**Three-zone horizontal tube furnace: product brief**

**Who and why**
- Materials laboratories sinter and anneal samples under vacuum or inert gas. They need a long even hot length or a set gradient.

**Must work with**
- Drawn quartz tube, 150 mm outside (148.5 to 151.5 as delivered).
- Supply: 380 V three-phase, neutral and earth, from a 16 A IEC 60309 connector.
- Pump line KF16; customers' other vacuum fittings KF25.
- Argon or nitrogen by 1/4 inch hose; cooling water at 2 bar and 20 °C by 8 mm hose.

**Targets**
- Three separately programmed zones, at least 800 mm of heated chamber in total.
- Up to the quartz's own limits: 1100 °C for long runs, 1200 °C briefly.
- Vacuum to 0.013 mbar; gas runs up to 0.05 bar over atmosphere.
- The tube comes out with its end fittings still sealed on.
- Anything that opens needs one person and at most 100 N, and does not fall shut when let go.
- When open, it does not tip under 250 N at its highest hand-hold.

**Size and mass**
- At most 2500 mm long and 700 mm deep when shut, without cables.
- Tube axis 700 to 900 mm above the floor.
- At most 300 kg; two people move it on a level floor.

**Safety**
- IEC 61010-1 and 61010-2-010, including touch temperatures.
- Heaters are dead as soon as the furnace is opened.
- One failed sensor or cooling device must not overheat it.

**Volume and cost**
- 40 a year.
- Works cost at most €9,000 each; at most €8,000 of tooling for the whole product.

**Our works**
- A mid-sized laboratory equipment builder with machining, sheet metal, welding and electrical benches. Regular suppliers cover castings, mouldings, pressings, extrusions, glass, refractories, technical ceramics, plating and painting.

---

**What the tube dictates**

The tube fixes the heart of the machine: 150 mm quartz, 1200 °C at most, and a diameter uncertain by 3 mm. Under vacuum the atmosphere presses each end fitting onto the tube with π/4 × 0.150² × 101,325 = 1.8 kN. The fittings must seal on glass, yet their silicone rings have to stay under about 200 °C.

**Getting a flanged tube out**

A one-piece furnace is simpler, but the end flanges are 192 mm across and the tube's passage is 153 mm. One flange would have to come off at every tube change. So the body splits at the tube's axis, with a rear-hinged lid that opens 65°. The flanges rest in open cradles outside the body, and the tube lifts out with them.

**Controls underneath**

With valve and fittings the tube line is about 2260 mm long. That leaves 240 mm of the length limit, too little for a control cabinet beside it, since the instrument panel alone is 520 mm wide. The cabinet therefore goes below. It is a 1660 × 480 mm frame of 35 × 35 × 2 square tube with its deck at 550 mm, which puts the tube's axis at 812 mm.

**One phase for each zone**

Each zone is 300 mm long and takes one phase: 380/√3 = 220 V. A heater of 18.4 Ω then draws 12 A and gives 2.63 kW, 7.9 kW in all. With 0.5 A for control, the heaviest phase carries 12.5 A of its 16.

A winding round the chamber would be cut by the joint. Each zone instead has sixteen straight coils of 1.8 mm FeCrAl wire, eight in each half, lying along the tube in slots. The slots are 22 mm wide and open into the chamber by a narrower mouth, so the coils cannot fall out of the lid. Ceramic core tubes keep the turns upright. I expect wire at about 1270 °C with the chamber at 1200 °C.

**A lining that the lid can carry**

The lining fills 380 × 420 × 1300 mm, about 0.17 m³ without its bore. Insulating brick at 800 kg/m³ would weigh about 140 kg, half of it in the lid. Alumina fibre board weighs about half as much, so I use that, 91 to 111 mm thick round the chamber. Boards between the zones close to 1.5 mm from the tube, and the joint is stepped to block radiation.

**Cool skin, growing tray**

Each half of the lining sits in a 1 mm stainless tray, 37.5 mm inside the painted side walls. Three fans under the deck blow through that gap. The tray is clamped only to the two middle ribs, 75 mm either side of centre. Its end plates lie 575 mm beyond them, so at 200 °C they move 575 × 17×10⁻⁶ × 180 = 1.8 mm. The end sleeves have 2.5 mm of room, and the outer brackets slide on stepped screws.

**Sealing a tube that varies by 3 mm**

An O-ring in a fixed groove loses. The tube's radius varies by ±0.75 mm, which is ±15 % of a 5 mm cord, so a 20 % squeeze would become anything from 5 to 35 %. Instead two rings lie in 45° cones, and a screwed gland wedges them onto the glass. A shim picked from 1.5 to 4.5 mm for the measured tube stops the gland, so squeeze does not depend on torque.

The flange has a water channel, since water is on site. A 2 mm PTFE ring takes the 1.8 kN on the tube's end face, at 1800/1835 mm² = 1 MPa. A fork fixes the right flange along the axis. The left one slides in its cradle, since the tube would grow by 1600 × 0.55×10⁻⁶ × 1180 = 1 mm if all of it were at 1200 °C. Gas pressure could push that flange off the glass, so a second fork, without a screw, meets the cradle after 3 mm. The gas side ends in a 180 mm extension pipe with a blank.

**Seventy kilograms on a hinge**

The lid is estimated at 70 kg, centred 242 mm in front of its hinges. Unaided it would take 166 N m / 0.5 m = 330 N at the handle. Two friction gas springs at a 72 mm arm give 2 × 1165 × 0.072 = 168 N m when shut. Their 200 N of friction each holds the lid where it is left, up to about 52°.

Open, the lid's weight lies about 260 mm behind the cabinet's centreline. With rear castors under the frame and their feet turned inward, the machine would tip at about 140 N on the handle. I put the rear castors on outriggers at 290 mm. The feet then stand at 246 mm, and (160 × 9.81 × 0.246 − 10) / 1.34 = 280 N. With the tube and its fittings lifted out, about 30 kg, this falls to (130 × 9.81 × 0.246 − 10) / 1.34 = 227 N.

**Dead when open**

A tongue on the lid works a safety switch 412 mm from the hinge line. Its 4 mm stroke is used up in 0.6° of lid travel. The switch drops all three contactors, and each breaks both ends of its zone. Each zone also has a limiter with its own thermocouple, set to 1230 °C, and a 200 °C cut-out on the tray that notices a stopped fan.

**Making forty a year**

A press tool for one 1400 mm wall would use up the tooling budget. Walls, panels and trays are laser cut and folded, with plain bends and relief at the corners; the ribs are cut and stay flat. One tray pattern serves both halves. The frame is sawn and MIG welded. Fibre parts are routed and drilled from board and block. Flanges, glands and caps are turned from 304, and a flange's seal bore and tube seat are cut in one chucking. The split collars are milled from aluminium plate, since 160 a year do not repay a die.

**Bought**

Controllers, limiters, switchgear, fans, castors, hinges, gas springs, latches, lid switch, valves, gauges, clamps and seals are catalogue items.

**Order of assembly**

1. Weld and coat the frame; fit the castors.
2. Wire the coils into their fibre blocks, fill the trays, and hang these in the shells.
3. Bolt the lower half down; fit the bench-wired mounting plate.
4. Hinge the lid, open it, clip on the gas springs and bring its wires down.
5. Fit control panel, inlet panel and fan hatches; test; close the cabinet.
6. Measure the tube, pick the shims, fit flanges, supports and caps, and leak test.

**Check against the brief**

- Heated length: met, 3 × 300 = 900 mm of chamber, each zone with its own controller. The coils fill 252 mm of each zone, so the evenness is to be tested.
- 1100 and 1200 °C: to be tested.
- 0.013 mbar: to be tested. Gas at 0.05 bar: to be tested; the O-rings' friction then holds the flanges on the tube, against 5000 Pa × 0.0177 m² = 88 N. The relief valve opens only at 0.07 bar, where this becomes 7000 Pa × 0.0177 m² = 124 N. If the friction gives way, the two forks meet their cradles after 1 + 3 = 4 mm in all, and the outer O-ring, 8.5 mm from the tube's end, still has 4.5 mm of glass. The gas pushes about 110 mm above the forks, so the test must also show that the flanges do not tilt and leak.
- Tube, supply, hoses, KF16 and KF25: met. The 152.5 mm seat and 153 mm passage take a 151.5 mm tube, and the shims cover the spread down to 148.5 mm; the 16 A inlet carries 12.5 A; the barbs suit 1/4 inch and 8 mm hose; the pump valve ends in KF16 and the spare ports in KF25.
- Tube out with its fittings on: met. The glands start 765 mm from the middle, outside the collars at 720 mm, and the cradles are open above.
- 100 N: to be tested; I estimate 50 N to lift the lid and 75 N to shut it. The latches and end caps have to be measured too.
- Not falling shut: missed. With both springs sound it is to be tested; from 52° the lid runs on to its open buffers. If one spring fails, the other gives at most 1365 N of the about 2300 N needed, and a half-open lid comes down. A ratchet stay must then catch it at any angle, with its release in reach of the handle. Its place beside the springs, its load and the way to its release have to be worked out.
- Tipping at 250 N: missed. 280 N estimated with the tube in, a thin margin, but 227 N with it out. Longer outriggers must put the rear feet, turned inward, beyond (250 × 1.34 + 70 × 9.81 × 0.26) / (200 × 9.81) = 0.262 m; the depth limit leaves 70 mm for this.
- Length: met, 2267 mm with the pump valve open. Depth: met, 630 mm with the castor feet turned outward. The open lid reaches 130 mm behind those feet, so the machine cannot stand against a wall.
- Tube axis: met, 812 mm on its wheels and 816 mm on raised feet.
- 300 kg: to be tested; about 230 kg estimated.
- Two people moving it: to be tested.
- IEC 61010: missed, since the main switch does not isolate the furnace and a welded contactor defeats the lid switch, as set out below. The rest of it, touch temperatures included, is to be tested.
- Dead when open: missed. Each zone has only one contactor, and if that welds shut the lid switch cannot cut it. A common four-pole contactor ahead of all three must open on the same lid switch, limiters and cut-outs, and a weld in any must block the next start. The widest gap on the rail is 41 mm and a contactor takes 45, so the rail's layout has to be worked out along with the start circuit.
- Failed sensor or fan: missed, through the same weakness: a limiter or cut-out cannot cut a welded contactor either.
- Failed cooling water: missed. Nothing senses its flow, and the flange seals could overheat. A flow switch in each flange's return hose, fixed to the cabinet so that the tube still lifts out, must cut the heaters, and a test must show that the seals survive the heat left in the lining. The switches' place, flow setting and wiring have to be worked out; the terminals have two free ways for them.
- Isolation: missed. The main switch cuts only the control circuit, so the connector must be pulled. The switch must become a lockable isolator for all three phases and neutral, with heavier wires to the fascia. There are eight of these, four each way, and their own way through the mounting plate has to be worked out.
- Works cost and tooling: not costed. Folded sheet, the shared tray pattern and catalogue controls serve them. A priced parts list must be set against €9,000 and €8,000 before release.
- A new tube may need other shims, which is the price of the steady squeeze.

The model that follows does not yet show the ratchet stay, common contactor, flow switches, isolator or longer outriggers. All five guard people or the furnace, so it cannot be released to you before they are in.

design.py (build123d, millimetres) builds the pieces and their assembly, and ends with product, the parts list, where each made piece names the folder of its shop programs. Its other words: bodies: what moves as one, the first standing still; joins: how the copies of a body hold; joints: a tree, each at 0 in the pose drawn; stops: copies that meet at the end of a range; loops: pins that close a linkage; followers: pushed along until they touch; order: each copy with the way it comes from, and how far; show: about six seconds of the product at work; yearly: how many are made in a year; spec: the ratings, loads, sizes and flows of such a product; drives: what moves each axis; tools: tool points with their payload; harnesses: wires and cables with their ends, holds and runs, cut to length. Part 1 of 7:

FILE: design.py
"""Three-zone split tube furnace: 1200 C, 150 mm quartz tube, 3 x 300 mm zones, 380 V, 7.8 kW."""
import math

from build123d import *


SIDES = (-1, 1)
LEFT, RIGHT, FRONT, REAR, BELOW, ABOVE = (-1, 0, 0), (1, 0, 0), (0, -1, 0), (0, 1, 0), (0, 0, -1), (0, 0, 1)
STANDING, HANGING = (Align.CENTER, Align.CENTER, Align.MIN), (Align.CENTER, Align.CENTER, Align.MAX)

# Sheet and fastener holes
SKIN, PLATE, LINER = 1.5, 2, 1  # painted skins, carrying plates, stainless liners; inside bend radius one thickness
CLEAR = {3: 3.4, 4: 4.5, 5: 5.5, 6: 6.6, 8: 9}
CLINCH_HOLE = {4: 5.4, 5: 6.4, 6: 8.7}
PITCH = {3: 0.5, 4: 0.7, 5: 0.8, 6: 1, 8: 1.25}
PILOT = 3.2  # for 4.2 tapping screws
G_EIGHTH, G_EIGHTH_PITCH, G_EIGHTH_CORE = 9.728, 0.907, 8.8  # ISO 228 G1/8
G_EIGHTH_L, PORT_SEAL, PORT_SEAL_T = 8, (13.5, 10.2), 1  # ISO 1179 stud ends, each on a DIN 7603 A ring
GROMMET_HOLE, SMALL_GROMMET_HOLE, RIVET_NUT_HOLE, RIVET_NUT_HEAD, EARTH_STUD = 20, 12, 7, 10, 5
NUT_H, WASHER_T = {3: 2.4, 4: 3.2, 5: 4.7, 6: 5.2, 8: 6.8}, 1.6  # ISO 4032; washers M6
STUD_FLANGE, STUD_FLANGE_T, STUD_PLAIN = {4: 5.5, 5: 9}, 0.8, 1.5  # weld studs, ISO 13918; the M5 has a wide flange for its earth lug
WELD_NUT, WELD_NUT_H, WELD_NUT_HOLE = 11, 5, 8  # DIN 929 M6
SHIM_T = 1  # washers M5
BONDING_SCREW_L = 8  # on every panel and top cover; the seat under each head, and the thread, are masked from the powder
CORNER_R = 3  # on cut plates

# Cabinet frame
CABINET_L, CABINET_W = 1660, 480
FRAME_Z, DECK_Z = 90, 550
BOX, BOX_WALL, BOX_R = 35, 2, 3  # square tube
BOX_VENT = 3.8  # weld vent, and pilot for a 4.8 tapping screw
POST_X, POST_Y, MULLION_X = (CABINET_L - BOX) / 2, (CABINET_W - BOX) / 2, 397.5
FRAME_TOP = DECK_Z - PLATE
OPENING_LOW, OPENING_TOP = FRAME_Z + BOX, FRAME_TOP - BOX
OPENING_H, OPENING_Z = OPENING_TOP - OPENING_LOW, (OPENING_TOP + OPENING_LOW) / 2
SIDE_OPENING, CENTRE_OPENING, END_OPENING = POST_X - MULLION_X - BOX, 2 * MULLION_X - BOX, CABINET_W - 2 * BOX
SIDE_BAY_X = (POST_X + MULLION_X) / 2
FLOOR_RAILS = (-POST_X, -MULLION_X, 0, MULLION_X, POST_X)
PLATE_RAILS = (-105, 245)  # the deck rails that hold the mounting plate
DECK_RAILS = (-600, *PLATE_RAILS, 600)
FLOOR_L, FLOOR_W, FLOOR_Z = 1620, 408, OPENING_LOW + SKIN
FLOOR_EARTH = (440, 150)

# Cabinet panels
PANEL_GAP, PANEL_FOLD = 1.5, 14
TAB, TAB_T, TAB_SCREW = 42, 5, 15  # corner tabs, and their screws from the opening's edges
TAB_TOE, TAB_RELIEF, TAB_PLAY = 8, 4, 3  # the relief clears the frame's weld, and the play the panel's folds
VENT_SLOT, VENT_PITCH = (60, 4), (75, 12)  # air slots in the rear panels and top covers
SIDE_VENTS, SERVICE_VENTS, SERVICE_VENTS_UP = (4, 15), (8, 6), 60  # columns and rows

# Supply inlet in the right rear panel: IEC 60309-2, 16 A, 3P+N+E, 6 h
INLET_AT, INLET_EARTH = (0, -135), (-110, -135)
INLET_FLANGE, INLET_FLANGE_T, INLET_HOLES, INLET_BACK, INLET_DEEP = 75, 5, (60, 60), 50, 30
INLET_D, INLET_BORE, INLET_L, INLET_REACH = 56.1, 49.6, 55, 37  # the shroud, and how far the connector goes into it
PIN_D, EARTH_PIN_D, PIN_CIRCLE, PIN_SOCKET, PIN_BORE = 5, 7, 26.5, 8, 3.6

# Levelling castors
PAD_L, PAD_W, PAD_T, PAD_HOLES = 75, 70, 8, (58, 52)
CASTOR_H, WHEEL_D, WHEEL_W, TRAIL = FRAME_Z - PAD_T, 50, 28, 24
FOOT_D, FOOT_REACH, FOOT_LIFT, FOOT_THREAD, FOOT_PITCH = 46, 44, 10, 16, 2
FOOT_NUT, FOOT_TRAVEL = 22, FOOT_LIFT + 4  # the last 4 lift the wheel and level the machine
REAR_CASTOR_Y = 290
OUTRIGGER_L = 170  # the rear castors' plates reach in under the cross rails
CASTOR_SPOTS = [(i * (CABINET_L - PAD_L) / 2, y) for y in ((PAD_W - CABINET_W) / 2, REAR_CASTOR_Y) for i in (-1, 0, 1)]
CASTOR_TURNS = (0, 180, 90, 0, 90, 90)

# Fascia
FASCIA_L, FASCIA_H, FASCIA_DEEP, FASCIA_LAP = 520, 195, 10, 22
FASCIA_Y = -CABINET_W / 2 + SKIN + FASCIA_DEEP
FASCIA_STUD_Y = FASCIA_H / 2 + 13
FASCIA_STUDS = [(x, j * FASCIA_STUD_Y) for j in SIDES for x in (-230, 0, 230)]
FASCIA_EARTH = (130, -FASCIA_STUD_Y)
STATION_PITCH = 138
STATIONS = [-40 + k * STATION_PITCH for k in (-1, 0, 1)]  # one controller, lamp, stop and start button for each zone
CONTROLLER, CONTROLLER_CUT, CONTROLLER_DEEP, CONTROLLER_UP = 96, 92, 80, 30  # IEC 61554 96 x 96
KEYPAD_H, KEYPAD_UP, KEY, KEY_PITCH, KEYS = 20, 13 - CONTROLLER / 2, (14, 10, 3), 20, 4
CONTROLLER_COLUMN, CONTROLLER_ROWS, CONTROLLER_ROW = 41, 10, 7.6  # screw terminals
METER, METER_CUT, METER_DEEP, METER_X, METER_UP = 72, 68, 45, 201, 33  # IEC 61554 72 x 72
CUT_PLAY, PAWL, PAWL_AT = 0.6, (12, 1, 1), 9  # the instruments' clamps
BUTTON_HOLE, BUTTON_PITCH, BUTTON_UP, BUTTON_TRAVEL = 22.3, 44, -59, 4  # IEC 60947-5-1 D22
BUTTON_THREAD, BUTTON_DEEP, LAMP_DEEP = 22, 52, 38
SWITCH, SWITCH_HOLES, SWITCH_SHAFT_HOLE, SWITCH_BODY, SWITCH_DEEP, SWITCH_TURN = 48, 36, 10, 43, 30, 60

# Furnace body
BODY_L, BODY_W, LOWER_H, LID_H, SPLIT_GAP = 1400, 460, 258, 268, 8
RIM_Z = SPLIT_GAP / 2  # each shell's rim, from the tube's axis
AXIS_Z = DECK_Z + LOWER_H + RIM_Z
LID_TOP = AXIS_Z + RIM_Z + LID_H
RIM, END_RIM, SHELL_FOOT, LID_FLANGE = 18, 30, 45, 25  # inward folds
SHELL_SCREWS = [(x, j * 196) for j in SIDES for x in (-650, -200, 200, 650)]
COVER_PITCH, COVER_SEAM, COVER_SKIRT, COVER_PLAY = 468, 2, 27, 0.5
COVER_W = BODY_W + 2 * (COVER_PLAY + SKIN)
COVER_SCREW_X, COVER_SCREW_Y = (-216, 0, 216), BODY_W / 2 - 14
COVER_VENTS, COVER_VENTS_Y = (5, 6), 155  # columns and rows
COVER_SCREW_ROW = [k * COVER_PITCH + x for k in (-1, 0, 1) for x in COVER_SCREW_X]
TIE_W, TIE_H = 40, 15
RIBS, RIB_GAP, RIB_PLAY, RIB_SLOT, RIB_SLOT_PITCH = (-425, -75, 75, 425), 6, 0.5, (70, 18), 90  # the middle two beside the middle hinge
BUFFER_X, BUFFER_Y, BUFFER_SEAT, BUFFER_PILOT = 683, -198, 2.2, 2.3  # on the rims of the lower end walls
COLLAR_W, COLLAR_H, COLLAR_T, COLLAR_R = 220, 113, 20, 8
COLLAR_SCREWS = [(j * y, z) for j in SIDES for y, z in ((100, 20), (88, 91))]
GRILLE_W, GRILLE_H, GRILLE_DROP, GRILLE_SCREWS = 100, 96, 164, (84, 80)
GRILLE_VENTS, GRILLE_WINDOW = (1, 6), (68, 70)

# Lid hardware
LID_OPEN = 65
BACKING_T = 4  # pads inside the shells
HINGE_OFF, HINGE_L, HINGE_LEAF, HINGE_T, KNUCKLE = 12, 120, 50, 6, 22
HINGE_PIN, HINGE_BUSH, HINGE_BUSH_L = 12, 16, HINGE_L / 2 - 0.6  # the gas springs put up to 1100 N on an outer hinge, 1.5 MPa on its bush
HINGE_Y = BODY_W / 2 + HINGE_OFF
HINGE_HOLES, HINGE_ROW = (-40, 0, 40), 32
HINGE_PAD = (RIBS[2] - RIBS[1] - PLATE, 30)  # the middle ones butt on two ribs, the outer ones on the end walls
HINGE_X = [k * (BODY_L / 2 - SKIN - HINGE_PAD[0] / 2) for k in (-1, 0, 1)]
# The 70 kg lid asks 1100, 1150, 1090 and 910 N of each gas spring at 0, 20, 40 and 50 degrees. They give 1165, 1085, 1035 and 1020, with 200 of friction:
# let go, the lid stays, even on springs 10 % weak. It lifts with 50 N and is pulled down with 75 N.
# The springs' arm dies out at 63 degrees, so the lid runs on by itself only from 52, and meets its buffers with 1.8 J
STRUT_REACH, STRUT_UP = 72, 118  # ball studs, in front of the hinge line and over and under it
STRUT_Y, STRUT_SHUT = HINGE_Y - STRUT_REACH, 2 * STRUT_UP
# The studs are 276.5 apart with the lid on its buffers: there a spring clips on at full length, and its socket is then screwed out 3.5 and locked
STRUT_L, STRUT_STROKE, STRUT_ROD, STRUT_TUBE, STRUT_BODY = 280, 80, 10, 22, 130
STRUT_BALL, STRUT_RISE, STRUT_END, STRUT_THREAD = 13, 13, 30, 14  # M8
# A curved stay inside each end of the lid hooks under a buffer, which hangs from a stop in the lower shell.
# A buffer gives 4 and takes 600 N when the lid is let go, and 700 N with 300 N on the handle
STAY_T, STAY_W, STAY_R, STAY_HEAD, STAY_TAIL = 10, 30, 123, 84, 16  # its outer radius, its top and its rear end count from the hinge line
STAY_STOP, STAY_STOP_T, STAY_HOOK, STAY_PLAY = 22, 6, 14, 3
STAY_BUFFER_D, STAY_BUFFER_H, STAY_BUFFER_PLATE = 20, 15, 2
STAY_REACH, STAY_STOP_DROP = STAY_R + STAY_PLAY + STAY_STOP, RIM_Z + SKIN + RIB_PLAY + STAY_STOP_T
STRUT_PAD_T, STRUT_PAD_NEAR, STRUT_PAD_FAR = 5, 8, 180  # carries a ball stud, and a stay or a stop
STRUT_PAD_REAR, STRUT_PAD_FRONT, STRUT_PAD_EAR, STRUT_PAD_HOLE = 33, 150, 40, 10  # its ear reaches round a nut of the collar
STRUT_PAD_NUT = (COLLAR_SCREWS[2][0] - HINGE_Y, COLLAR_SCREWS[2][1])
PACKING_T, PACKING_LAND = 10, 6  # sets the stay clear of the lower stud's nut
STRUT_PAD_X = BODY_L / 2 - SKIN - STRUT_PAD_T
STAY_X = STRUT_PAD_X - PACKING_T - STAY_T / 2
LATCH_X = (-500, 0, 500)
LATCH_DROP = 22  # the lever's pivot under the tube's axis
LATCH_PIVOT, LATCH_CRANK, LATCH_WIRE_Z, LATCH_WIRE, LATCH_HOOK, LATCH_W = 11, 22, 10, 4, 48, 18
LATCH_SCREWS = [(x, j * 13.5) for x in (-8, -28) for j in SIDES]  # up from the pivot, across
CATCH_SCREWS = [(68, j * 11) for j in SIDES]
HANDLE_UP, HANDLE_HOLES, HANDLE_BAR, HANDLE_W, HANDLE_OUT, HANDLE_SEAT = 128, 180, 152, 26, 38, 5
HANDLE_HEEL, HANDLE_TOE = HANDLE_BAR / 2 + 4, HANDLE_HOLES / 2 + 14
HANDLE_PAD_T, HANDLE_PAD, HANDLE_WASHER = 4, 18, 13  # a heat break of mica under the handle's feet and screw heads; the washers centre M6 screws in holes for M8
HANDLE_BACKING = (HANDLE_HOLES - 2 * RIBS[2] - PLATE, 74)  # beside the middle ribs
HANDLE_SPIGOT = (20, 9, 2.5)  # each end's, in the hollow bar
INTERLOCK_Y, INTERLOCK_DROP, INTERLOCK_HOLES, INTERLOCK_AXIS, INTERLOCK_PRESS = -170, 23, 20, 15, 4
INTERLOCK_W, INTERLOCK_H, INTERLOCK_TOP, PLUNGER_D, PLUNGER_L = 31, 96, 12, 8, 14
TONGUE_W, TONGUE_T, TONGUE_L, TONGUE_FOOT, TONGUE_SCREWS, TONGUE_PLAY = 16, 3, 35, 34, (12, 26), 1.5  # the lid's key to the switch
TONGUE_TIP = INTERLOCK_DROP + RIM_Z - TONGUE_L

# Hot chamber; each half is drawn under the tube's axis
# The lining is 1500 grade alumina fibre. Boards are skimmed from 50; at each end of a zone, blanket squeezed from 13 takes up scatter and shrinkage
ZONE_L, BOARD, THROAT_T, BLANKET_T = 300, 48, 44, 8  # boards and blanket
ZONE_PITCH = ZONE_L + THROAT_T + 2 * BLANKET_T
ZONES = [k * ZONE_PITCH for k in (-1, 0, 1)]
LINING_L = 3 * ZONE_PITCH + 5 * THROAT_T
THROATS = sorted(i * x for i in SIDES for x in (ZONE_PITCH / 2, *(LINING_L / 2 - (k + 0.5) * THROAT_T for k in range(3))))
HEATER_W, HEATER_H, HEATER_PLAY, CHAMBER_D, THROAT_D, SLEEVE_D = 283, 162, 0.5, 198, 153, 180
LINING_W, LINING_H = HEATER_W + 2 * (HEATER_PLAY + BOARD), HEATER_H + BOARD
STEP = RIM_Z + LINER  # the joint steps up on one side and down on the other, to block radiation
STEP_PLAY, BOARD_EDGE = 2, 1.5
TRAY_L, TRAY_LIP, TRAY_DEEP = 1334, 18, LINING_H + LINER
TRAY_SCREW_X, TRAY_SCREW_Z = LINING_L / 2 + 10, (-40, -170)
TRAY_EARTH, EARTHED_RIB, RIB_EARTH = (88, 0), RIBS[2], (-RIB_SLOT_PITCH / 2, 240)  # a short wire bonds each shell to its tray's stud
SLEEVE_AT = LINING_L / 2 + LINER
SLEEVE_HOLE = SLEEVE_D + 2  # in the end walls and collars
SLEEVE_L = BODY_L / 2 + COLLAR_T - SLEEVE_AT
SLEEVE_PLAY, SLEEVE_HEEL_H, SLEEVE_HEEL_CORNER, TRAY_THROAT = 2.5, 110, 40, 166  # the heel leaves the tray room to grow toward the end wall
SLEEVE_HEEL_L = BODY_L / 2 - SKIN - SLEEVE_PLAY - SLEEVE_AT
SLEEVE_STUDS, SLEEVE_STUD_L, SLEEVE_STUD_HOLE, SLEEVE_STUD_SINK = [(j * 45, -90) for j in SIDES], 25, 4.2, 8
SLEEVE_SEAT, SLEEVE_POCKET, SLEEVE_WASHER, SLEEVE_WASHER_T = 18, 18, (12, 4.3), 1  # nuts on ISO 7093 washers, sunk in the heel
BRACKET_Y, BRACKET_W, BRACKET_FOOT, BRACKET_H, BRACKET_SCREW = 155, 30, 24, 30, 18  # from the trays' backs to the ribs
BRACKET_STEP, STRIP_STEP, STEP_SCREW_L, SLIDE_PLAY, SLIDE_ROOM = (8, 4), (7, 2), 6, 0.4, 6  # each step's diameter and length
ANCHOR_X, ANCHOR_Z, ANCHOR_L, ANCHOR_HOLE, ANCHOR_DEEP = 115, -125, 80, 6.2, 28  # M6 screws pin the upper muffles, and free them when backed off into the air gap
CUT_OUT, CUT_OUT_STUDS, CUT_OUT_H = (35, -55), 24, 22  # a thermal cut-out under each zone watches its fan
STRIP_IN, STRIP_OUT = LINING_W / 2 + LINER - TRAY_LIP, BODY_W / 2 - 3.5
STRIP_SCREW_X, STRIP_SCREW_Y = (-610, -300, 10, 320, 630), BODY_W / 2 - 11  # off centre, so that the two halves' screw heads miss each other
STRIP_SLOTS, STRIP_SLOT, STRIP_SLOT_PITCH, STRIP_SLOT_Y = 24, (40, 10), 52, 202
# 1.8 mm FeCrAl wire: 16 coils of 35 turns in series, less the turns on the links, make 30.6 m and 18.4 ohm a zone when hot: 2.63 kW at 220 V, 1.5 W/cm2.
# That is 4.2 W/cm2 through the slots' mouths: on full power the wire reaches 1180 C with the chamber at 1100, and 1270 C at 1200
COIL_D, COIL_WIRE, COIL_L, COIL_TURNS, COIL_CIRCLE = 21, 1.8, 252, 35, 213
COILS = 8  # in each bank
COIL_ANGLES = [(k + 0.5) * 180 / COILS for k in range(COILS)]
COIL_SPOTS = [(COIL_CIRCLE / 2 * math.cos(math.radians(a)), -COIL_CIRCLE / 2 * math.sin(math.radians(a))) for a in COIL_ANGLES]
SLOT_D, LINK_ROOM_D, LINK_ROOM = 22, 240, 18  # the chamber opens each slot to a mouth of 15.5, which keeps its coil in
COIL_BORE = COIL_D - 2 * COIL_WIRE
LINK_D, LINK_BEND, LINK_BACK, COIL_GRIP = 3, 6, 12, 16  # each leg is welded to two turns
CORE_D, CORE_BORE, CORE_L = 16, 12, COIL_L - 2 * COIL_GRIP - 1  # a ceramic tube in each coil keeps its turns upright and its length straight
LINK_SPAN = math.dist(*COIL_SPOTS[:2]) - COIL_BORE + LINK_D
TAIL_D, TAIL_BEND, TAIL_X, TAIL_Y, TAIL_CRANK, TAIL_END = 5, 8, 141, 20, 138, TRAY_DEEP + 25  # the crank brings each terminal over the hatch
TAIL_SIDE, TAIL_Z = COIL_SPOTS[0][0], COIL_SPOTS[0][1] - (COIL_BORE - TAIL_D) / 2
# A bush inside the tray and a cap outside it are clamped on the sheet between two nuts on the tail
BUSH_D, BUSH_HEAD, BUSH_HEAD_H, BUSH_L, BUSH_HOLE, BUSH_NOTCH = 10, 16, 10, 6, 10.5, 17
TAIL_THREAD, TAIL_GROOVE, TAIL_PACKING, TAIL_ROOM = 46, 7, 60, 6  # a wrap of paper burns out of the packing, and leaves the tail room to grow
LUG_T, LUG_L = 1, 20
SPRING_WASHER, SPRING_WASHER_T = (11, 5.3), 1.2  # captive on each heater lug's nut, and drawn pressed flat
LOCK_WASHER, LOCK_WASHER_T, LOCK_TEETH = {4: (8, 4.3), 5: (10, 5.3)}, {4: 0.5, 5: 0.6}, 8  # DIN 6797 A, pressed flat
HOOD_L, HOOD_W, HOOD_H, HOOD_FOOT = 110, 46, 36, 18  # a cover over each pair of heater terminals, 10 clear of them
HOOD_VENTS, HOOD_STUDS = (1, 3), [(i * 25, HOOD_W / 2 + 10) for i in SIDES]
PROBE_D, PROBE_HOLE, PROBE_TIP, PROBE_STUDS, PROBE_HEAD = 8, 8.5, 85, 46, 22
PROBE_X = (0, 35)  # in each zone, one thermocouple for the controller and one for the limiter

# Cooling hatches under the deck, one for each zone; they lie ahead of the mounting plate and come out by the front side panels
HATCHES = [x + 70 for x in ZONES]
HATCH_L, HATCH_W, HATCH_LAP, HATCH_Y, HATCH_EARTH = 240, 180, 20, -30, (90, 20)
HATCH_SCREWS = (HATCH_L - HATCH_LAP, HATCH_W - HATCH_LAP)
SIGNAL_HOLE, CUT_OUT_HOLE, HEATER_HOLE = (5, 76), (50, 125), (180, 125)  # from each zone's middle: grommets in the deck, a hand's reach from the hatch
FAN, FAN_T, FAN_HOLES, FAN_BORE, FAN_HUB, FAN_EARTH = 120, 38, 105, 115, 64, (55, 40, 8)
FAN_SLOTS, FAN_SLOT, FAN_SLOT_PITCH, FAN_SPOKE = 3, 7.5, 10, 4
FAN_TABS, FAN_TAB_PITCH, FAN_BLOCK = (40, -FAN / 2, 8), 8, (16, 10, 6)  # two tabs 2.8 x 0.5, sunk in a block behind the flange
INTERLOCK_GROMMET, INTERLOCK_NOTCH, INTERLOCK_GLAND, INTERLOCK_CABLE = (678, INTERLOCK_Y), 14, 20, 5.7  # the end wall's foot is notched round the grommet
# The lid's seven wires fill 18 % of their hose, which crosses the hinge line in a long S between two swivel elbows.
# Each elbow lies level with the room behind its tray, so that the wires are pushed straight in
LID_CABLE_X, LID_CABLE_Z, LID_HOSE, LID_HOSE_BORE, LID_GLAND = 300, 228, 21.5, 16, 25
LID_GROMMET = (LID_CABLE_X, 120)
ELBOW_RISE, ELBOW_BEND, ELBOW_NOSE, ELBOW_SOCKET, ELBOW_BORE = 40, 16, 40, 14, 18  # the elbows hold the hose behind the middle hinge

# Work tube and water-cooled flanges; lengths along the tube count from its middle
TUBE_D, TUBE_WALL, TUBE_L = 150, 4, 1600  # the seals take drawn tube from 148.5 to 151.5
TUBE_BORE, TUBE_SEAT = TUBE_D - 2 * TUBE_WALL, TUBE_D + 2.5
FLANGE_D, FLANGE_AT, FLANGE_L, FLANGE_BOLTS, FLANGE_PCD = 192, 777, 47, 6, 174
FLANGE_THREAD, FLANGE_DRILLED = 11, 13.5
WELD_PLAY = 0.1  # on what is pushed into a bore and welded
# Two O-rings slip freely into the bore. The gland's screws then wedge each in a 45 degree cone against the glass: squeezed 20 %, its room 85 % full.
# There the gland is solid on a shim ring, which takes whatever more the screws give (4 N m). The shim is picked for the tube's end as measured:
# 3 for 150, and as much thicker or thinner as the tube is larger or smaller, from 1.5 to 4.5 in steps of 0.5
GLAND_T, GLAND_GAP, GLAND_NOSE, GLAND_LIP = 9, 3, 9, 1.5  # the lip's distance from the spacer, and the nose
GLAND_SHIM = (188, 162)
SEAL_D, SEAL_CORD, SEAL_BORE, SEAL_CONE, SEAL_SEAT, SPACER_T = 149, 5, 162, 6.8, 2, 5  # the cone's legs, and the cord's centre from the spacer
SEAL_DEEP = GLAND_NOSE - GLAND_GAP + GLAND_LIP + SPACER_T
CUSHION_T = 2
SHOULDER = TUBE_L / 2 + CUSHION_T - FLANGE_AT
FACE_CORD, FACE_GROOVE, FACE_GROOVE_DEEP = 4, 5.4, 3  # squeezed 25 %
JACKET_END, JACKET_WALL, WATER_AT, WATER_W, WATER_ROOT = 35, 3, 23, 12, 168  # water channel
JACKET_LAND = 5  # room for the jacket's fillet weld beside the gland
JACKET_L = JACKET_END - JACKET_LAND
BOSS_D, BOSS_L, BOSS_HOLE = 16, 11, 14
WATER_INLET = 105  # the inlet lies behind, this many degrees from the outlet on top
CAP_AT, CAP_T, CAP_LAND, CAP_LAND_D = FLANGE_AT + FLANGE_L, 21, 4, 164
CAP_PILOT, CAP_PILOT_D, CAP_PILOT_WALL = 18, TUBE_BORE - 0.3, 4  # a skirt that carries the cap in the flange while its screws are out
CAP_FLOOR = 3  # the pipe's shoulder
PLUG_D, PLUG_L, PLUG_AT, PLUG_BORE, PLUG_EDGE, PLUG_HOOK = 138, 100, 545, 12, 3, 75
SAMPLE_TRAY_L, SAMPLE_TRAY_W, SAMPLE_TRAY_T, SAMPLE_TRAY_R, HOOK_HOLE, HOOK_HOLE_AT = 280, 100, 5, 10, 12, 120  # drawn out by a hook
SAMPLE_TRAY_Z = AXIS_Z - math.sqrt(TUBE_BORE ** 2 - SAMPLE_TRAY_W ** 2) / 2
BOAT_L, BOAT_W, BOAT_H, BOAT_WALL = 120, 60, 25, 3

# Ports: ISO 2861 flanges, as (outside, recess)
KF16, KF25 = (30, 17.2), (40, 26.2)
KF_RIM, KF_RECESS, KF_TAPER, KF_WEB, KF_CORD = 3, 2.5, 15, 3.9, 5
CLAMP_WALL, CLAMP_H = 7.5, 16
PIPE_D, PIPE_BORE, STUB_L = 28, 24, 20
CROSS_AT, PUMP_FACE = 923, 962
GAUGE_PORT_D, GAUGE_PORT_BORE, GAUGE_PORT_L = 19, 16, 52
SPARE_PORT_D, SPARE_PORT_BORE, SPARE_PORT_L = 25, 22, 60
VALVE, VALVE_NECK, VALVE_L, VALVE_SEAT, VALVE_OUTLET_AT, VALVE_OUTLET_L, VALVE_KNOB = 48, 23, 45, 27, 38, 50, 45
VALVE_THREAD, VALVE_PITCH, VALVE_TURNS = 10, 1.5, 6
SOCKET = 10  # how deep a stem sits in its knob or case
RISER_AT, RISER_D, RISER_BORE, RISER_L = 938, 19, 8, 38
RISER_THREAD, RISER_DRILLED = 10, 13
EXHAUST_AT, RELIEF_L, RELIEF_SEAT, RELIEF_LIFT = 897, 26, 5, 2  # the relief valve behind the pump pipe is the gas's way out
GAS_FACE, EXTENSION_L = 982, 180
END_FACE = GAS_FACE + KF_WEB + EXTENSION_L
NEEDLE_UP, NEEDLE_BODY, NEEDLE_BARB, NEEDLE_PITCH, NEEDLE_TURNS = 22, 62, 28, 0.5, 5
DIAL_D, DIAL_DEEP, DIAL_UP, ARBOR = 42, 26, 27, 1.5

# Flange supports
FOOT_PLATE_L, FOOT_PLATE_W, FOOT_PLATE_T = 44, 150, 3
FOOT_PLATE_AT, FOOT_PLATE_HOLES = (CABINET_L - FOOT_PLATE_L) / 2, (19, 126)
FOOT_PLATE_SHIFT = 4  # slots centre the tube sideways in the throats
STAND_W, STAND_H, STAND_BASE, STAND_TOP = 100, 128, 38, 18
CRADLE_T, CRADLE_W, CRADLE_STEM = 15, 180, 88
CRADLE_TOP, CRADLE_NECK, CRADLE_BOLT_DROP, CRADLE_LOW = 50, 123, 146, 170  # under the tube's axis
CRADLE_BOLTS, CRADLE_SLOT, CRADLE_HORN = 50, 18, 20
# A fork under the right flange straddles a shoulder screw in its cradle. It holds the tube within 1 either way and against rolling, and lets it tilt;
# the left flange slides on its rim, and its own fork, without a screw, meets the cradle before gas can push it off the tube
FORK_T, FORK_W, FORK_LOW, FORK_SLOT, FORK_LEAD, FORK_SCREW_DROP = 8, 30, 120, 9, 3, 110  # its tips and its screw count from the tube's axis
FORK_SHOULDER, FORK_SCREW_HEAD, FORK_SCREW_L = (8, 10), (13, 5.5), 11  # ISO 7379 8 x 10, M6
FLANGE_TRAVEL = 3  # of the left flange, outward; the hot tube's growth takes up to 1 of it
FORK_AT = (CAP_AT - CRADLE_T - FLANGE_TRAVEL - FORK_T, CAP_AT - CRADLE_T - (FORK_SHOULDER[1] + FORK_T) / 2)  # left, right

# Mounting plate, served from the rear; heights are from the floor
MOUNT_L, MOUNT_Y, MOUNT_FOLD, MOUNT_SCREW_Y = 670, 95, 30, 77
MOUNT_FEET = (-300, -100, 100, 300)
MOUNT_EARTH = (100, 420)
SINKS, SINK_Z = [x - STATION_PITCH / 2 for x in STATIONS], 435
SINK_W, SINK_L, SINK_H, SINK_FOOT, SINK_HOLES = 100, 100, 50, 4, (88, 70)
SINK_WEB, SINK_SEAT, SINK_FINS, SINK_FIN, SINK_FIN_PITCH = 10, (50, 6), 4, (74, 2), 8
SINK_THREAD, SINK_DRILLED = 11, 14
RELAY_L, RELAY_W, RELAY_H, RELAY_BASE, RELAY_HOLES, RELAY_POLES = 60, 45, 23, 3, 47.6, 25.4
RAIL_L, RAIL_Z, RAIL_H, RAIL_SCREWS = 640, 252, 7.5, (-300, -60, 70, 310)  # EN 60715 TH35
FIELD_RAIL_L, FIELD_RAIL_X, FIELD_RAIL_Z, FIELD_RAIL_SCREWS = 210, 225, 410, (-85, 85)  # carries the terminals of all that lies on or over the deck
DUCT_L, DUCT_W, DUCT_H, DUCT_WALL, DUCT_SLOTS, DUCT_SLOT = 660, 40, 60, 2, 10, 6
DUCT_Z, DUCT_SCREWS = (RAIL_Z - 88, RAIL_Z + 88), (-300, 0, 300)
MOUNT_NUTS = [*[(sink + i * SINK_HOLES[0] / 2, SINK_Z + j * SINK_HOLES[1] / 2) for sink in SINKS for i in SIDES for j in SIDES],
              *[(x, RAIL_Z) for x in RAIL_SCREWS], *[(FIELD_RAIL_X + x, FIELD_RAIL_Z) for x in FIELD_RAIL_SCREWS], *[(x, z) for x in DUCT_SCREWS for z in DUCT_Z]]
CONTACTORS = (-250, -130, -10)
FUSES, LIMITERS, LIMITER_W = [x + 50 for x in CONTACTORS], [x + 78 for x in CONTACTORS], 22.5
TRIP_RELAY_X, BUZZER_X, CONTROL_BREAKER_X, BREAKER_X, MODULE = 90, 109, 128, 166, 17.8
TERMINAL_W, TERMINAL_H, CONTACTOR_W, DEVICE_H, PORT_UP, PORT_DEEP = 6.2, 47.7, 45, 85, 20, 4
BLOCK_WAYS = 6
# X1, on the main rail: supply neutral, earth, and a block that takes control wires from the upper duct to the lower. Earth terminals are bonded by their rail
TERMINALS = [202 + k * TERMINAL_W for k in range(13)]
NEUTRAL, EARTH, CONTROL_WAYS = TERMINALS[:4], TERMINALS[4:7], TERMINALS[7:]
# X2, on the field rail: a block each for guards, fans, lower banks and lid, with their earth terminals between
FIELD = [FIELD_RAIL_X + (k - 14.5) * TERMINAL_W for k in range(30)]
GUARD_WAYS, FAN_WAYS, HEATER_WAYS, LID_WAYS, FIELD_EARTH = FIELD[:6], FIELD[7:13], FIELD[16:22], FIELD[24:], [FIELD[6], *FIELD[13:16], *FIELD[22:24]]
TERMINAL_DEEP, BRIDGE_SEAT, BRIDGE_BACK, BRIDGE_BLADE = 42, 32, 4, (3, 1.2, 12)  # the bridges lie sunk, out of a finger's reach
END_CLAMP_W = 6
END_CLAMPS = (CONTACTORS[0] - (CONTACTOR_W + END_CLAMP_W) / 2, TERMINALS[-1] + (TERMINAL_W + END_CLAMP_W) / 2)
FIELD_CLAMPS = (FIELD[0] - (TERMINAL_W + END_CLAMP_W) / 2, FIELD[-1] + (TERMINAL_W + END_CLAMP_W) / 2)

# What holds the wiring: mains lie behind the mounting plate, signals before it
CLIP_T, CLIP_SCREW, SUPPLY_CLIP_D, SWITCH_CLIP_D = 1.4, 14.5, 12, 5.5
SUPPLY_CLIP, SWITCH_CLIPS = (500, 125), (-65, MOUNT_SCREW_Y)  # on the floor, and along the right deck rail
CLAMP_BORES, LID_CLAMP_X, PLATE_CLAMP_Z, STANDOFF_L = (9, 8, 6), 140, 492, 16  # the lid's loom thins from zone to zone
WIRE_DROP, AIR_GAP_Y = TAIL_END + 6, 205  # the lid's loom, from the tube's axis
TIE_BAR_W, TIE_BAR_T, TIE_BAR_R, TIE_BAR_Y, TIE_BAR_END = 16, 3, 1, 176, 12  # under the deck rails, behind the heat sinks' warm air
RAIL_PILOTS = (*SWITCH_CLIPS, TIE_BAR_Y)
FASCIA_BAR_L, FASCIA_BAR_W, FASCIA_BAR_H, FASCIA_BAR_FOOT = 432, 15, 80, 24  # on the fascia's corner studs: mains on the lower one, signals on the upper
PANEL_GROMMET, PANEL_TIE = (150, DUCT_Z[1]), (240, 307)  # the fascia's loom comes through the plate into the upper duct's floor
SIGNAL_Z, SIGNAL_TIES, SIGNAL_LOOP_TIE, LIMITER_TIE_Z = 450, (-315, -190, -32, 88, 200, 315), (-109, 372), 307
RELAY_GROMMETS, LIMITER_GROMMETS = [(x, 482) for x in (-172, -48, 106)], [(x, 193) for x in LIMITERS]
SIGNAL_NOTCH = (30, 19)  # in the plate's top fold, round the middle zone's thermocouple pairs
TIE_SLOT, TIE_BRIDGE = (7, 3), 9  # a tie goes round the bridge between two slots
TIE_BRIDGES = [*[((x, SIGNAL_Z), 0) for x in SIGNAL_TIES], (PANEL_TIE, 0), (SIGNAL_LOOP_TIE, 90), *[((x, LIMITER_TIE_Z), 90) for x in LIMITERS]]
DECK_GROMMETS = [*[(zone + x, y) for zone in ZONES for x, y in (SIGNAL_HOLE, CUT_OUT_HOLE, HEATER_HOLE)], INTERLOCK_GROMMET, LID_GROMMET]


# ---------------------------------------------------------------- shared features

def at(point, way=ABOVE, across=None):
    """A place whose z points along way, and whose x along across."""
    return Plane(origin=point, x_dir=across, z_dir=way).location


def grid(pitches):
    """The four corners of a hole pattern."""
    return [(i * pitches[0] / 2, j * pitches[1] / 2) for i in SIDES for j in SIDES]


def bent(corners, t):
    """The section of a folded sheet: one face runs through the corners, and the metal lies to its left."""
    points = [Vector(*c) for c in corners]
    ways = [(b - a).normalized() for a, b in zip(points, points[1:])]
    normals = [Vector(-w.Y, w.X) for w in (ways[0], *ways, ways[-1])]
    backs = [p + (m + n) * (t / (1 + m.dot(n))) for p, m, n in zip(points, normals, normals[1:])]
    with BuildSketch() as section:
        Polygon(*points, *backs[::-1], align=None)
        for face, back, a, b in zip(points[1:], backs[1:], ways, ways[1:]):
            outer, inner = (face, back) if a.cross(b).Z > 0 else (back, face)
            fillet(section.vertices().sort_by_distance(inner)[0], t)
            fillet(section.vertices().sort_by_distance(outer)[0], 2 * t)
    return section.sketch


def fold(edge, outward, length, depth, t=SKIN):
    """Folds a flange down from an edge of the sheet whose top is z = 0, with a relief at each end."""
    plane = Plane(origin=edge, x_dir=outward, z_dir=Vector(outward).cross(Vector(ABOVE)))
    with Locations(plane):
        Box(5 * t, 4 * t, length + 2 * t, mode=Mode.SUBTRACT)
    extrude(plane * bent([(0, -depth), (0, 0), (-2.5 * t, 0)], t), length / 2, both=True)


def drill(spots, d, depth, plane=Plane.XY):
    """Round holes at spots of a plane, reaching depth to both sides of it."""
    with Locations(*[plane.location * Pos(*spot) for spot in spots]):
        Cylinder(d / 2, 2 * depth, mode=Mode.SUBTRACT)


def profile(*points):
    """A half section of (radius, height) points, to be revolved about z."""
    with BuildSketch(Plane.XZ) as section:
        Polygon(*points, align=None)
    return section.sketch


def hexagon(across_flats, z=0):
    with BuildSketch(Plane.XY.offset(z)) as section:
        RegularPolygon(across_flats / 2, 6, major_radius=False)
    return section.sketch


def air_slots(centres, columns, rows):
    with BuildSketch() as slots:
        with Locations(*centres):
            with GridLocations(*VENT_PITCH, columns, rows):
                SlotOverall(*VENT_SLOT)
    return slots.sketch


def ring(outside, bore, length, edge=0):
    with BuildPart() as piece:
        with BuildSketch():
            Circle(outside / 2)
            Circle(bore / 2, mode=Mode.SUBTRACT)
        extrude(amount=length)
        if edge:
            chamfer(piece.edges().filter_by(GeomType.CIRCLE), edge)
    return piece.part


# ---------------------------------------------------------------- cabinet

def box_tube(length, holes=None, d=BOX_VENT):
    """Square tube along z, about its middle, with holes in its +x wall."""
    with BuildPart() as tube:
        with BuildSketch():
            RectangleRounded(BOX, BOX, BOX_R)
            RectangleRounded(BOX - 2 * BOX_WALL, BOX - 2 * BOX_WALL, BOX_R - BOX_WALL, mode=Mode.SUBTRACT)
        extrude(amount=length / 2, both=True)
        drill(holes or [(0, 0)], d, 2 * BOX_WALL, Plane.YZ.offset(BOX / 2))
    return tube.part


def make_post():
    return box_tube(FRAME_TOP - FRAME_Z)


def make_long_rail():
    return box_tube(CABINET_L - 2 * BOX)


def make_mullion():
    return box_tube(OPENING_H)


def make_cross_rail():
    return box_tube(END_OPENING, [(0, y) for y in RAIL_PILOTS])


def make_end_rail():
    return box_tube(END_OPENING, grid(FOOT_PLATE_HOLES), RIVET_NUT_HOLE)  # for M5 rivet nuts


def make_panel_tab():
    with BuildPart() as tab:
        with BuildSketch():
            Polygon((TAB_RELIEF, 0), (TAB, 0), (TAB, TAB_TOE), (TAB_TOE, TAB), (0, TAB), (0, TAB_RELIEF), align=None)
        extrude(amount=-TAB_T)
        drill([(TAB_SCREW, TAB_SCREW)], 5, TAB_T)  # M5
    return tab.part


def castor_seat(length):
    """A plate that ends flush behind its castor, and reaches forward under the frame."""
    with BuildPart() as pad:
        with BuildSketch():
            with Locations((0, (PAD_W - length) / 2)):
                RectangleRounded(PAD_L, length, BOX_R)
        extrude(amount=PAD_T)
        drill(grid(PAD_HOLES), 6, PAD_T)  # M6
    return pad.part


def make_castor_pad():
    return castor_seat(PAD_W)


def make_castor_outrigger():
    return castor_seat(OUTRIGGER_L)


def make_floor():
    with BuildPart() as floor:
        with BuildSketch():
            RectangleRounded(FLOOR_L, FLOOR_W, CORNER_R)
        extrude(amount=SKIN)
        drill([*[(x, MOUNT_SCREW_Y) for x in MOUNT_FEET], (SUPPLY_CLIP[0], SUPPLY_CLIP[1] - CLIP_SCREW)], BOX_VENT, SKIN)
        drill([FLOOR_EARTH], EARTH_STUD, SKIN)
    return floor.part


def make_deck():
    with BuildPart() as deck:
        with BuildSketch():
            RectangleRounded(CABINET_L, CABINET_W, BOX_R)
            with Locations(*[(x, HATCH_Y) for x in HATCHES]):  # way in to terminals and thermocouples
                RectangleRounded(HATCH_L - 2 * HATCH_LAP, HATCH_W - 2 * HATCH_LAP, 10, mode=Mode.SUBTRACT)
        extrude(amount=PLATE)
        drill([(hatch + x, HATCH_Y + y) for hatch in HATCHES for x, y in grid(HATCH_SCREWS)], CLINCH_HOLE[5], PLATE)
        drill(SHELL_SCREWS, CLEAR[6], PLATE)
        drill([(i * POST_X + x, y) for i in SIDES for x, y in grid(FOOT_PLATE_HOLES)], RIVET_NUT_HEAD + 1, PLATE)
        drill(DECK_GROMMETS, GROMMET_HOLE, PLATE)
    return deck.part


def panel(opening):
    """A flush panel, its face on z = 0; the folds stop short of the corner tabs."""
    wide, high = opening - 2 * PANEL_GAP, OPENING_H - 2 * PANEL_GAP
    with BuildPart() as sheet:
        with BuildSketch():
            RectangleRounded(wide, high, 2)
        extrude(amount=-SKIN)
        for side in SIDES:
            fold((side * wide / 2, 0, 0), (side, 0, 0), high - 2 * (TAB + TAB_PLAY), PANEL_FOLD)
            fold((0, side * high / 2, 0), (0, side, 0), wide - 2 * (TAB + TAB_PLAY), PANEL_FOLD)
        drill(grid((opening - 2 * TAB_SCREW, OPENING_H - 2 * TAB_SCREW)), CLEAR[5] + 0.5, SKIN)
    return sheet.part


def make_side_panel():
    return panel(SIDE_OPENING)


def make_end_panel():
    return panel(END_OPENING)


def make_control_panel():
    with BuildPart() as sheet:
        add(panel(CENTRE_OPENING))
        with BuildSketch():
            RectangleRounded(FASCIA_L, FASCIA_H, 2)
        extrude(amount=-SKIN, mode=Mode.SUBTRACT)
    return sheet.part


def make_vent_panel():
    with BuildPart() as sheet:
        add(panel(SIDE_OPENING))
        extrude(air_slots([(0, 0)], *SIDE_VENTS), -SKIN, mode=Mode.SUBTRACT)
    return sheet.part


def make_inlet_panel():
    with BuildPart() as sheet:
        add(make_vent_panel())
        drill([INLET_AT], INLET_BACK + 1, SKIN)
        drill(grid(INLET_HOLES), CLINCH_HOLE[4], SKIN, Plane(origin=INLET_AT))
        drill([INLET_EARTH], EARTH_STUD, SKIN)
    return sheet.part


def make_service_panel():
    with BuildPart() as sheet:
        add(panel(CENTRE_OPENING))
        extrude(air_slots([(0, SERVICE_VENTS_UP)], *SERVICE_VENTS), -SKIN, mode=Mode.SUBTRACT)  # air for the heat sinks
    return sheet.part

def make_fascia():
    """A sunk tray behind the control panel's window, its face on z = 0."""
    y, lap = FASCIA_H / 2, FASCIA_H / 2 + FASCIA_LAP
    with BuildPart() as fascia:
        hat = bent([(lap, FASCIA_DEEP), (y, FASCIA_DEEP), (y, 0), (-y, 0), (-y, FASCIA_DEEP), (-lap, FASCIA_DEEP)], SKIN)
        extrude(Plane.YZ * hat, FASCIA_L / 2 - 1.5 * SKIN, both=True)
        ends = bent([(FASCIA_L / 2, FASCIA_DEEP), (FASCIA_L / 2, 0), (-FASCIA_L / 2, 0), (-FASCIA_L / 2, FASCIA_DEEP)], SKIN)
        extrude(Plane.XZ * ends, y - 1.5 * SKIN, both=True)
        with BuildSketch():
            with Locations(*[(x, CONTROLLER_UP) for x in STATIONS]):
                Rectangle(CONTROLLER_CUT, CONTROLLER_CUT)
            with Locations((METER_X, METER_UP)):
                Rectangle(METER_CUT, METER_CUT)
        extrude(amount=-SKIN, mode=Mode.SUBTRACT)
        drill([(x + k * BUTTON_PITCH, BUTTON_UP) for x in STATIONS for k in (-1, 0, 1)], BUTTON_HOLE, SKIN)
        drill([(METER_X, BUTTON_UP)], SWITCH_SHAFT_HOLE, SKIN)
        drill([(METER_X + u, BUTTON_UP + v) for u, v in grid((SWITCH_HOLES, SWITCH_HOLES))], CLEAR[4], SKIN)
        drill(FASCIA_STUDS, 5.8, FASCIA_DEEP)  # round the studs' weld collars
        drill([FASCIA_EARTH], EARTH_STUD, FASCIA_DEEP)
    return fascia.part


def make_fan_hatch():
    with BuildPart() as hatch:
        with BuildSketch():
            RectangleRounded(HATCH_L, HATCH_W, 5)
            for k in range(FAN_SLOTS):  # ring slots guard the fan's outlet
                Circle(FAN_BORE / 2 - k * FAN_SLOT_PITCH, mode=Mode.SUBTRACT)
                Circle(FAN_BORE / 2 - k * FAN_SLOT_PITCH - FAN_SLOT)
            for turn in (45, -45):
                Rectangle(FAN, FAN_SPOKE, rotation=turn)
        extrude(amount=PLATE)
        drill(grid(HATCH_SCREWS), CLEAR[5], PLATE)
        drill(grid((FAN_HOLES, FAN_HOLES)), CLINCH_HOLE[4], PLATE)
        drill([HATCH_EARTH], EARTH_STUD, PLATE)
    return hatch.part


def make_mounting_plate():
    """A channel on the floor, shimmed to the deck rails; the switchgear's face is y = 0, its foot z = 0."""
    high, face = OPENING_TOP - SHIM_T - FLOOR_Z, Plane(origin=(0, 0, -FLOOR_Z), x_dir=RIGHT, z_dir=FRONT)
    with BuildPart() as plate:
        extrude(Plane.YZ * bent([(-MOUNT_FOLD, 0), (0, 0), (0, high), (-MOUNT_FOLD, high)], PLATE), MOUNT_L / 2, both=True)
        drill([(x, MOUNT_SCREW_Y - MOUNT_Y) for x in MOUNT_FEET], CLEAR[5], PLATE)
        drill([(x, MOUNT_SCREW_Y - MOUNT_Y) for x in PLATE_RAILS], CLEAR[5], PLATE, Plane.XY.offset(high))
        drill(MOUNT_NUTS, CLINCH_HOLE[4], PLATE, face)
        drill([PANEL_GROMMET], GROMMET_HOLE, PLATE, face)
        drill(RELAY_GROMMETS + LIMITER_GROMMETS, SMALL_GROMMET_HOLE, PLATE, face)
        drill([MOUNT_EARTH], EARTH_STUD, PLATE, face)
        drill([(LID_CABLE_X + CLIP_SCREW, PLATE_CLAMP_Z)], CLEAR[5], PLATE, face)
        with BuildSketch(face):
            with Locations(*[Location(spot, turn) for spot, turn in TIE_BRIDGES]):
                with GridLocations(0, TIE_BRIDGE, 1, 2):
                    SlotOverall(*TIE_SLOT)
        extrude(amount=PLATE, mode=Mode.SUBTRACT)
        with BuildSketch(Plane.XY.offset(high)):
            with Locations((ZONES[1] + SIGNAL_HOLE[0], -MOUNT_FOLD)):
                RectangleRounded(SIGNAL_NOTCH[0], 2 * SIGNAL_NOTCH[1], 2 * CORNER_R)
        extrude(amount=-PLATE, mode=Mode.SUBTRACT)
    return plate.part


def make_tie_bar():
    with BuildPart() as bar:
        with BuildSketch(Plane.YZ):
            RectangleRounded(TIE_BAR_W, TIE_BAR_T, TIE_BAR_R)
        extrude(amount=DECK_RAILS[-1] + TIE_BAR_END, both=True)
        drill([(x, 0) for x in DECK_RAILS], CLEAR[5], TIE_BAR_T)
    return bar.part


def make_fascia_tie_bar():
    """A hat whose feet stand on z = 0; its top is level with the controllers' terminals."""
    leg, toe = FASCIA_BAR_L / 2, FASCIA_BAR_L / 2 + FASCIA_BAR_FOOT
    with BuildPart() as bar:
        section = bent([(toe, PLATE), (leg, PLATE), (leg, FASCIA_BAR_H), (-leg, FASCIA_BAR_H), (-leg, PLATE), (-toe, PLATE)], PLATE)
        extrude(Plane.XZ * section, FASCIA_BAR_W / 2, both=True)
        drill([(x, 0) for x, _ in FASCIA_STUDS[:3:2]], CLEAR[5], PLATE)  # with play for the four bends
    return bar.part


def make_heat_sink():  # 14 W from each relay
    with BuildPart() as sink:
        with BuildSketch(Plane.XZ):
            Rectangle(SINK_W, SINK_FOOT, align=(Align.CENTER, Align.MIN))
            Rectangle(SINK_WEB, SINK_H, align=(Align.CENTER, Align.MIN))
            with Locations((0, SINK_H)):
                Rectangle(*SINK_SEAT, align=(Align.CENTER, Align.MAX))
            with Locations((0, (SINK_FOOT + SINK_H - SINK_SEAT[1]) / 2)):
                with GridLocations(0, SINK_FIN_PITCH, 1, SINK_FINS):
                    Rectangle(*SINK_FIN)
        extrude(amount=SINK_L / 2, both=True)
        drill(grid(SINK_HOLES), CLEAR[4], SINK_FOOT)
        drill([(0, j * RELAY_HOLES / 2) for j in SIDES], 4, SINK_THREAD, Plane.XY.offset(SINK_H))  # M4
        drill([(0, j * RELAY_HOLES / 2) for j in SIDES], 4 - PITCH[4], SINK_DRILLED, Plane.XY.offset(SINK_H))
    return sink.part


# ---------------------------------------------------------------- shells

def wall_section(way, rim):
    """A wall from its rim at the joint to the lower shell's foot (way -1) or the lid's top flange (way 1)."""
    high, flange = (LID_H, LID_FLANGE) if way > 0 else (LOWER_H, SHELL_FOOT)
    near, far = way * RIM_Z, way * (RIM_Z + high)
    return bent([(rim, near), (0, near), (0, far), (flange, far)][::-way], SKIN), far, flange


def long_wall(way):
    """Its outer face is y = 0, the tube's height z = 0, and its folds point to +y."""
    section, far, _ = wall_section(way, RIM)
    with BuildPart() as wall:
        extrude(Plane.YZ * section, BODY_L / 2, both=True)
        drill([(way * x, BODY_W / 2 - STRIP_SCREW_Y) for x in STRIP_SCREW_X], CLINCH_HOLE[4], SKIN, Plane.XY.offset(way * RIM_Z))
        if way > 0:
            drill([(x, BODY_W / 2 - COVER_SCREW_Y) for x in COVER_SCREW_ROW], CLINCH_HOLE[4], SKIN, Plane.XY.offset(far))
        else:
            drill([(x, BODY_W / 2 + y) for x, y in SHELL_SCREWS if y < 0], CLINCH_HOLE[6], SKIN, Plane.XY.offset(far))
    return wall.part


def make_lower_front_wall():
    with BuildPart() as wall:
        add(long_wall(-1))
        drill([(x + across, up - LATCH_DROP) for x in LATCH_X for up, across in LATCH_SCREWS], CLINCH_HOLE[4], SKIN, Plane.XZ)
    return wall.part


def make_lid_front_wall():
    with BuildPart() as wall:
        add(long_wall(1))
        drill([(x + across, up - LATCH_DROP) for x in LATCH_X for up, across in CATCH_SCREWS], CLINCH_HOLE[4], SKIN, Plane.XZ)
        drill([(i * HANDLE_HOLES / 2, HANDLE_UP) for i in SIDES], CLINCH_HOLE[6], SKIN, Plane.XZ)
    return wall.part


def rear_wall(way):
    with BuildPart() as wall:
        add(long_wall(way))
        drill([(x + hole, way * HINGE_ROW) for x in HINGE_X for hole in HINGE_HOLES], CLEAR[6], SKIN, Plane.XZ)
        drill([(way * LID_CABLE_X, way * LID_CABLE_Z)], LID_GLAND + 0.2, SKIN, Plane.XZ)
        if way > 0:
            drill([(-x - LID_CLAMP_X, WIRE_DROP - CLIP_SCREW) for x in ZONES], CLEAR[5], SKIN, Plane.XZ)
    return wall.part


def make_lower_rear_wall():
    return rear_wall(-1)


def make_lid_rear_wall():
    return rear_wall(1)


def end_wall(way, rear):
    """Its outer face is x = 0, on the tube's axis; its folds point to +x, and the hinges lie toward rear on y."""
    section, far, flange = wall_section(way, END_RIM)
    with BuildPart() as wall:
        extrude(Plane.XZ * section, BODY_W / 2 - SKIN, both=True)
        for z, neighbour in ((way * RIM_Z, RIM), (far, flange)):  # the corners clear the long walls' folds
            with Locations(*[(0, j * BODY_W / 2, z) for j in SIDES]):
                Box(4 * SHELL_FOOT, 2 * neighbour + 1, 4 * SKIN, mode=Mode.SUBTRACT)
        drill([(0, 0)], SLEEVE_HOLE, SKIN, Plane.YZ)
        Box(4 * END_RIM, SLEEVE_HOLE, 2 * (RIM_Z + 2 * SKIN), mode=Mode.SUBTRACT)
        drill([(y, way * z) for y, z in COLLAR_SCREWS], CLINCH_HOLE[5], SKIN, Plane.YZ)
        drill([(rear * STRUT_Y, way * STRUT_UP)], CLEAR[8], SKIN, Plane.YZ)
        # The stay leaves the lid by a notch; the lower rim is notched to its corner, so that the lid can be lifted off
        long = STAY_W + 2 * STAY_PLAY if way > 0 else STAY_R
        with BuildSketch(Plane.XY.offset(way * RIM_Z)):
            with Locations((BODY_L / 2 - STAY_X - STAY_T / 2 - STAY_PLAY + END_RIM / 2, rear * (HINGE_Y - STAY_R - STAY_PLAY + long / 2))):
                RectangleRounded(END_RIM, long, CORNER_R)
        extrude(amount=SKIN, both=True, mode=Mode.SUBTRACT)
        if way < 0:
            with BuildSketch(Plane.YZ):
                with Locations((0, -GRILLE_DROP)):
                    RectangleRounded(*GRILLE_WINDOW, 4)
            extrude(amount=SKIN, mode=Mode.SUBTRACT)
            drill([(y, z - GRILLE_DROP) for y, z in grid(GRILLE_SCREWS)], PILOT, SKIN, Plane.YZ)
            drill([(BODY_L / 2 - BUFFER_X, rear * BUFFER_Y)], BUFFER_PILOT, SKIN, Plane.XY.offset(-RIM_Z))
    return wall.part


def make_lower_left_wall():
    return end_wall(-1, 1)


def make_lower_right_wall():
    with BuildPart() as wall:
        add(end_wall(-1, -1))
        drill([(j * INTERLOCK_HOLES / 2 - INTERLOCK_Y, -INTERLOCK_DROP) for j in SIDES], CLEAR[4], SKIN, Plane.YZ)
        with BuildSketch(Plane.XY.offset(-RIM_Z)):  # the way in for the lid switch's tongue
            with Locations((SKIN + INTERLOCK_AXIS, -INTERLOCK_Y)):
                RectangleRounded(TONGUE_W + 2 * TONGUE_PLAY, TONGUE_T + 4 * TONGUE_PLAY, TONGUE_PLAY)
        extrude(amount=-SKIN, mode=Mode.SUBTRACT)
        with BuildSketch(Plane.XY.offset(-RIM_Z - LOWER_H)):  # the way down for its cable
            with Locations((BODY_L / 2 - INTERLOCK_GROMMET[0] - INTERLOCK_NOTCH, -INTERLOCK_Y - INTERLOCK_NOTCH)):
                RectangleRounded(SHELL_FOOT, SHELL_FOOT, CORNER_R, align=Align.MIN)
        extrude(amount=SKIN, mode=Mode.SUBTRACT)
    return wall.part
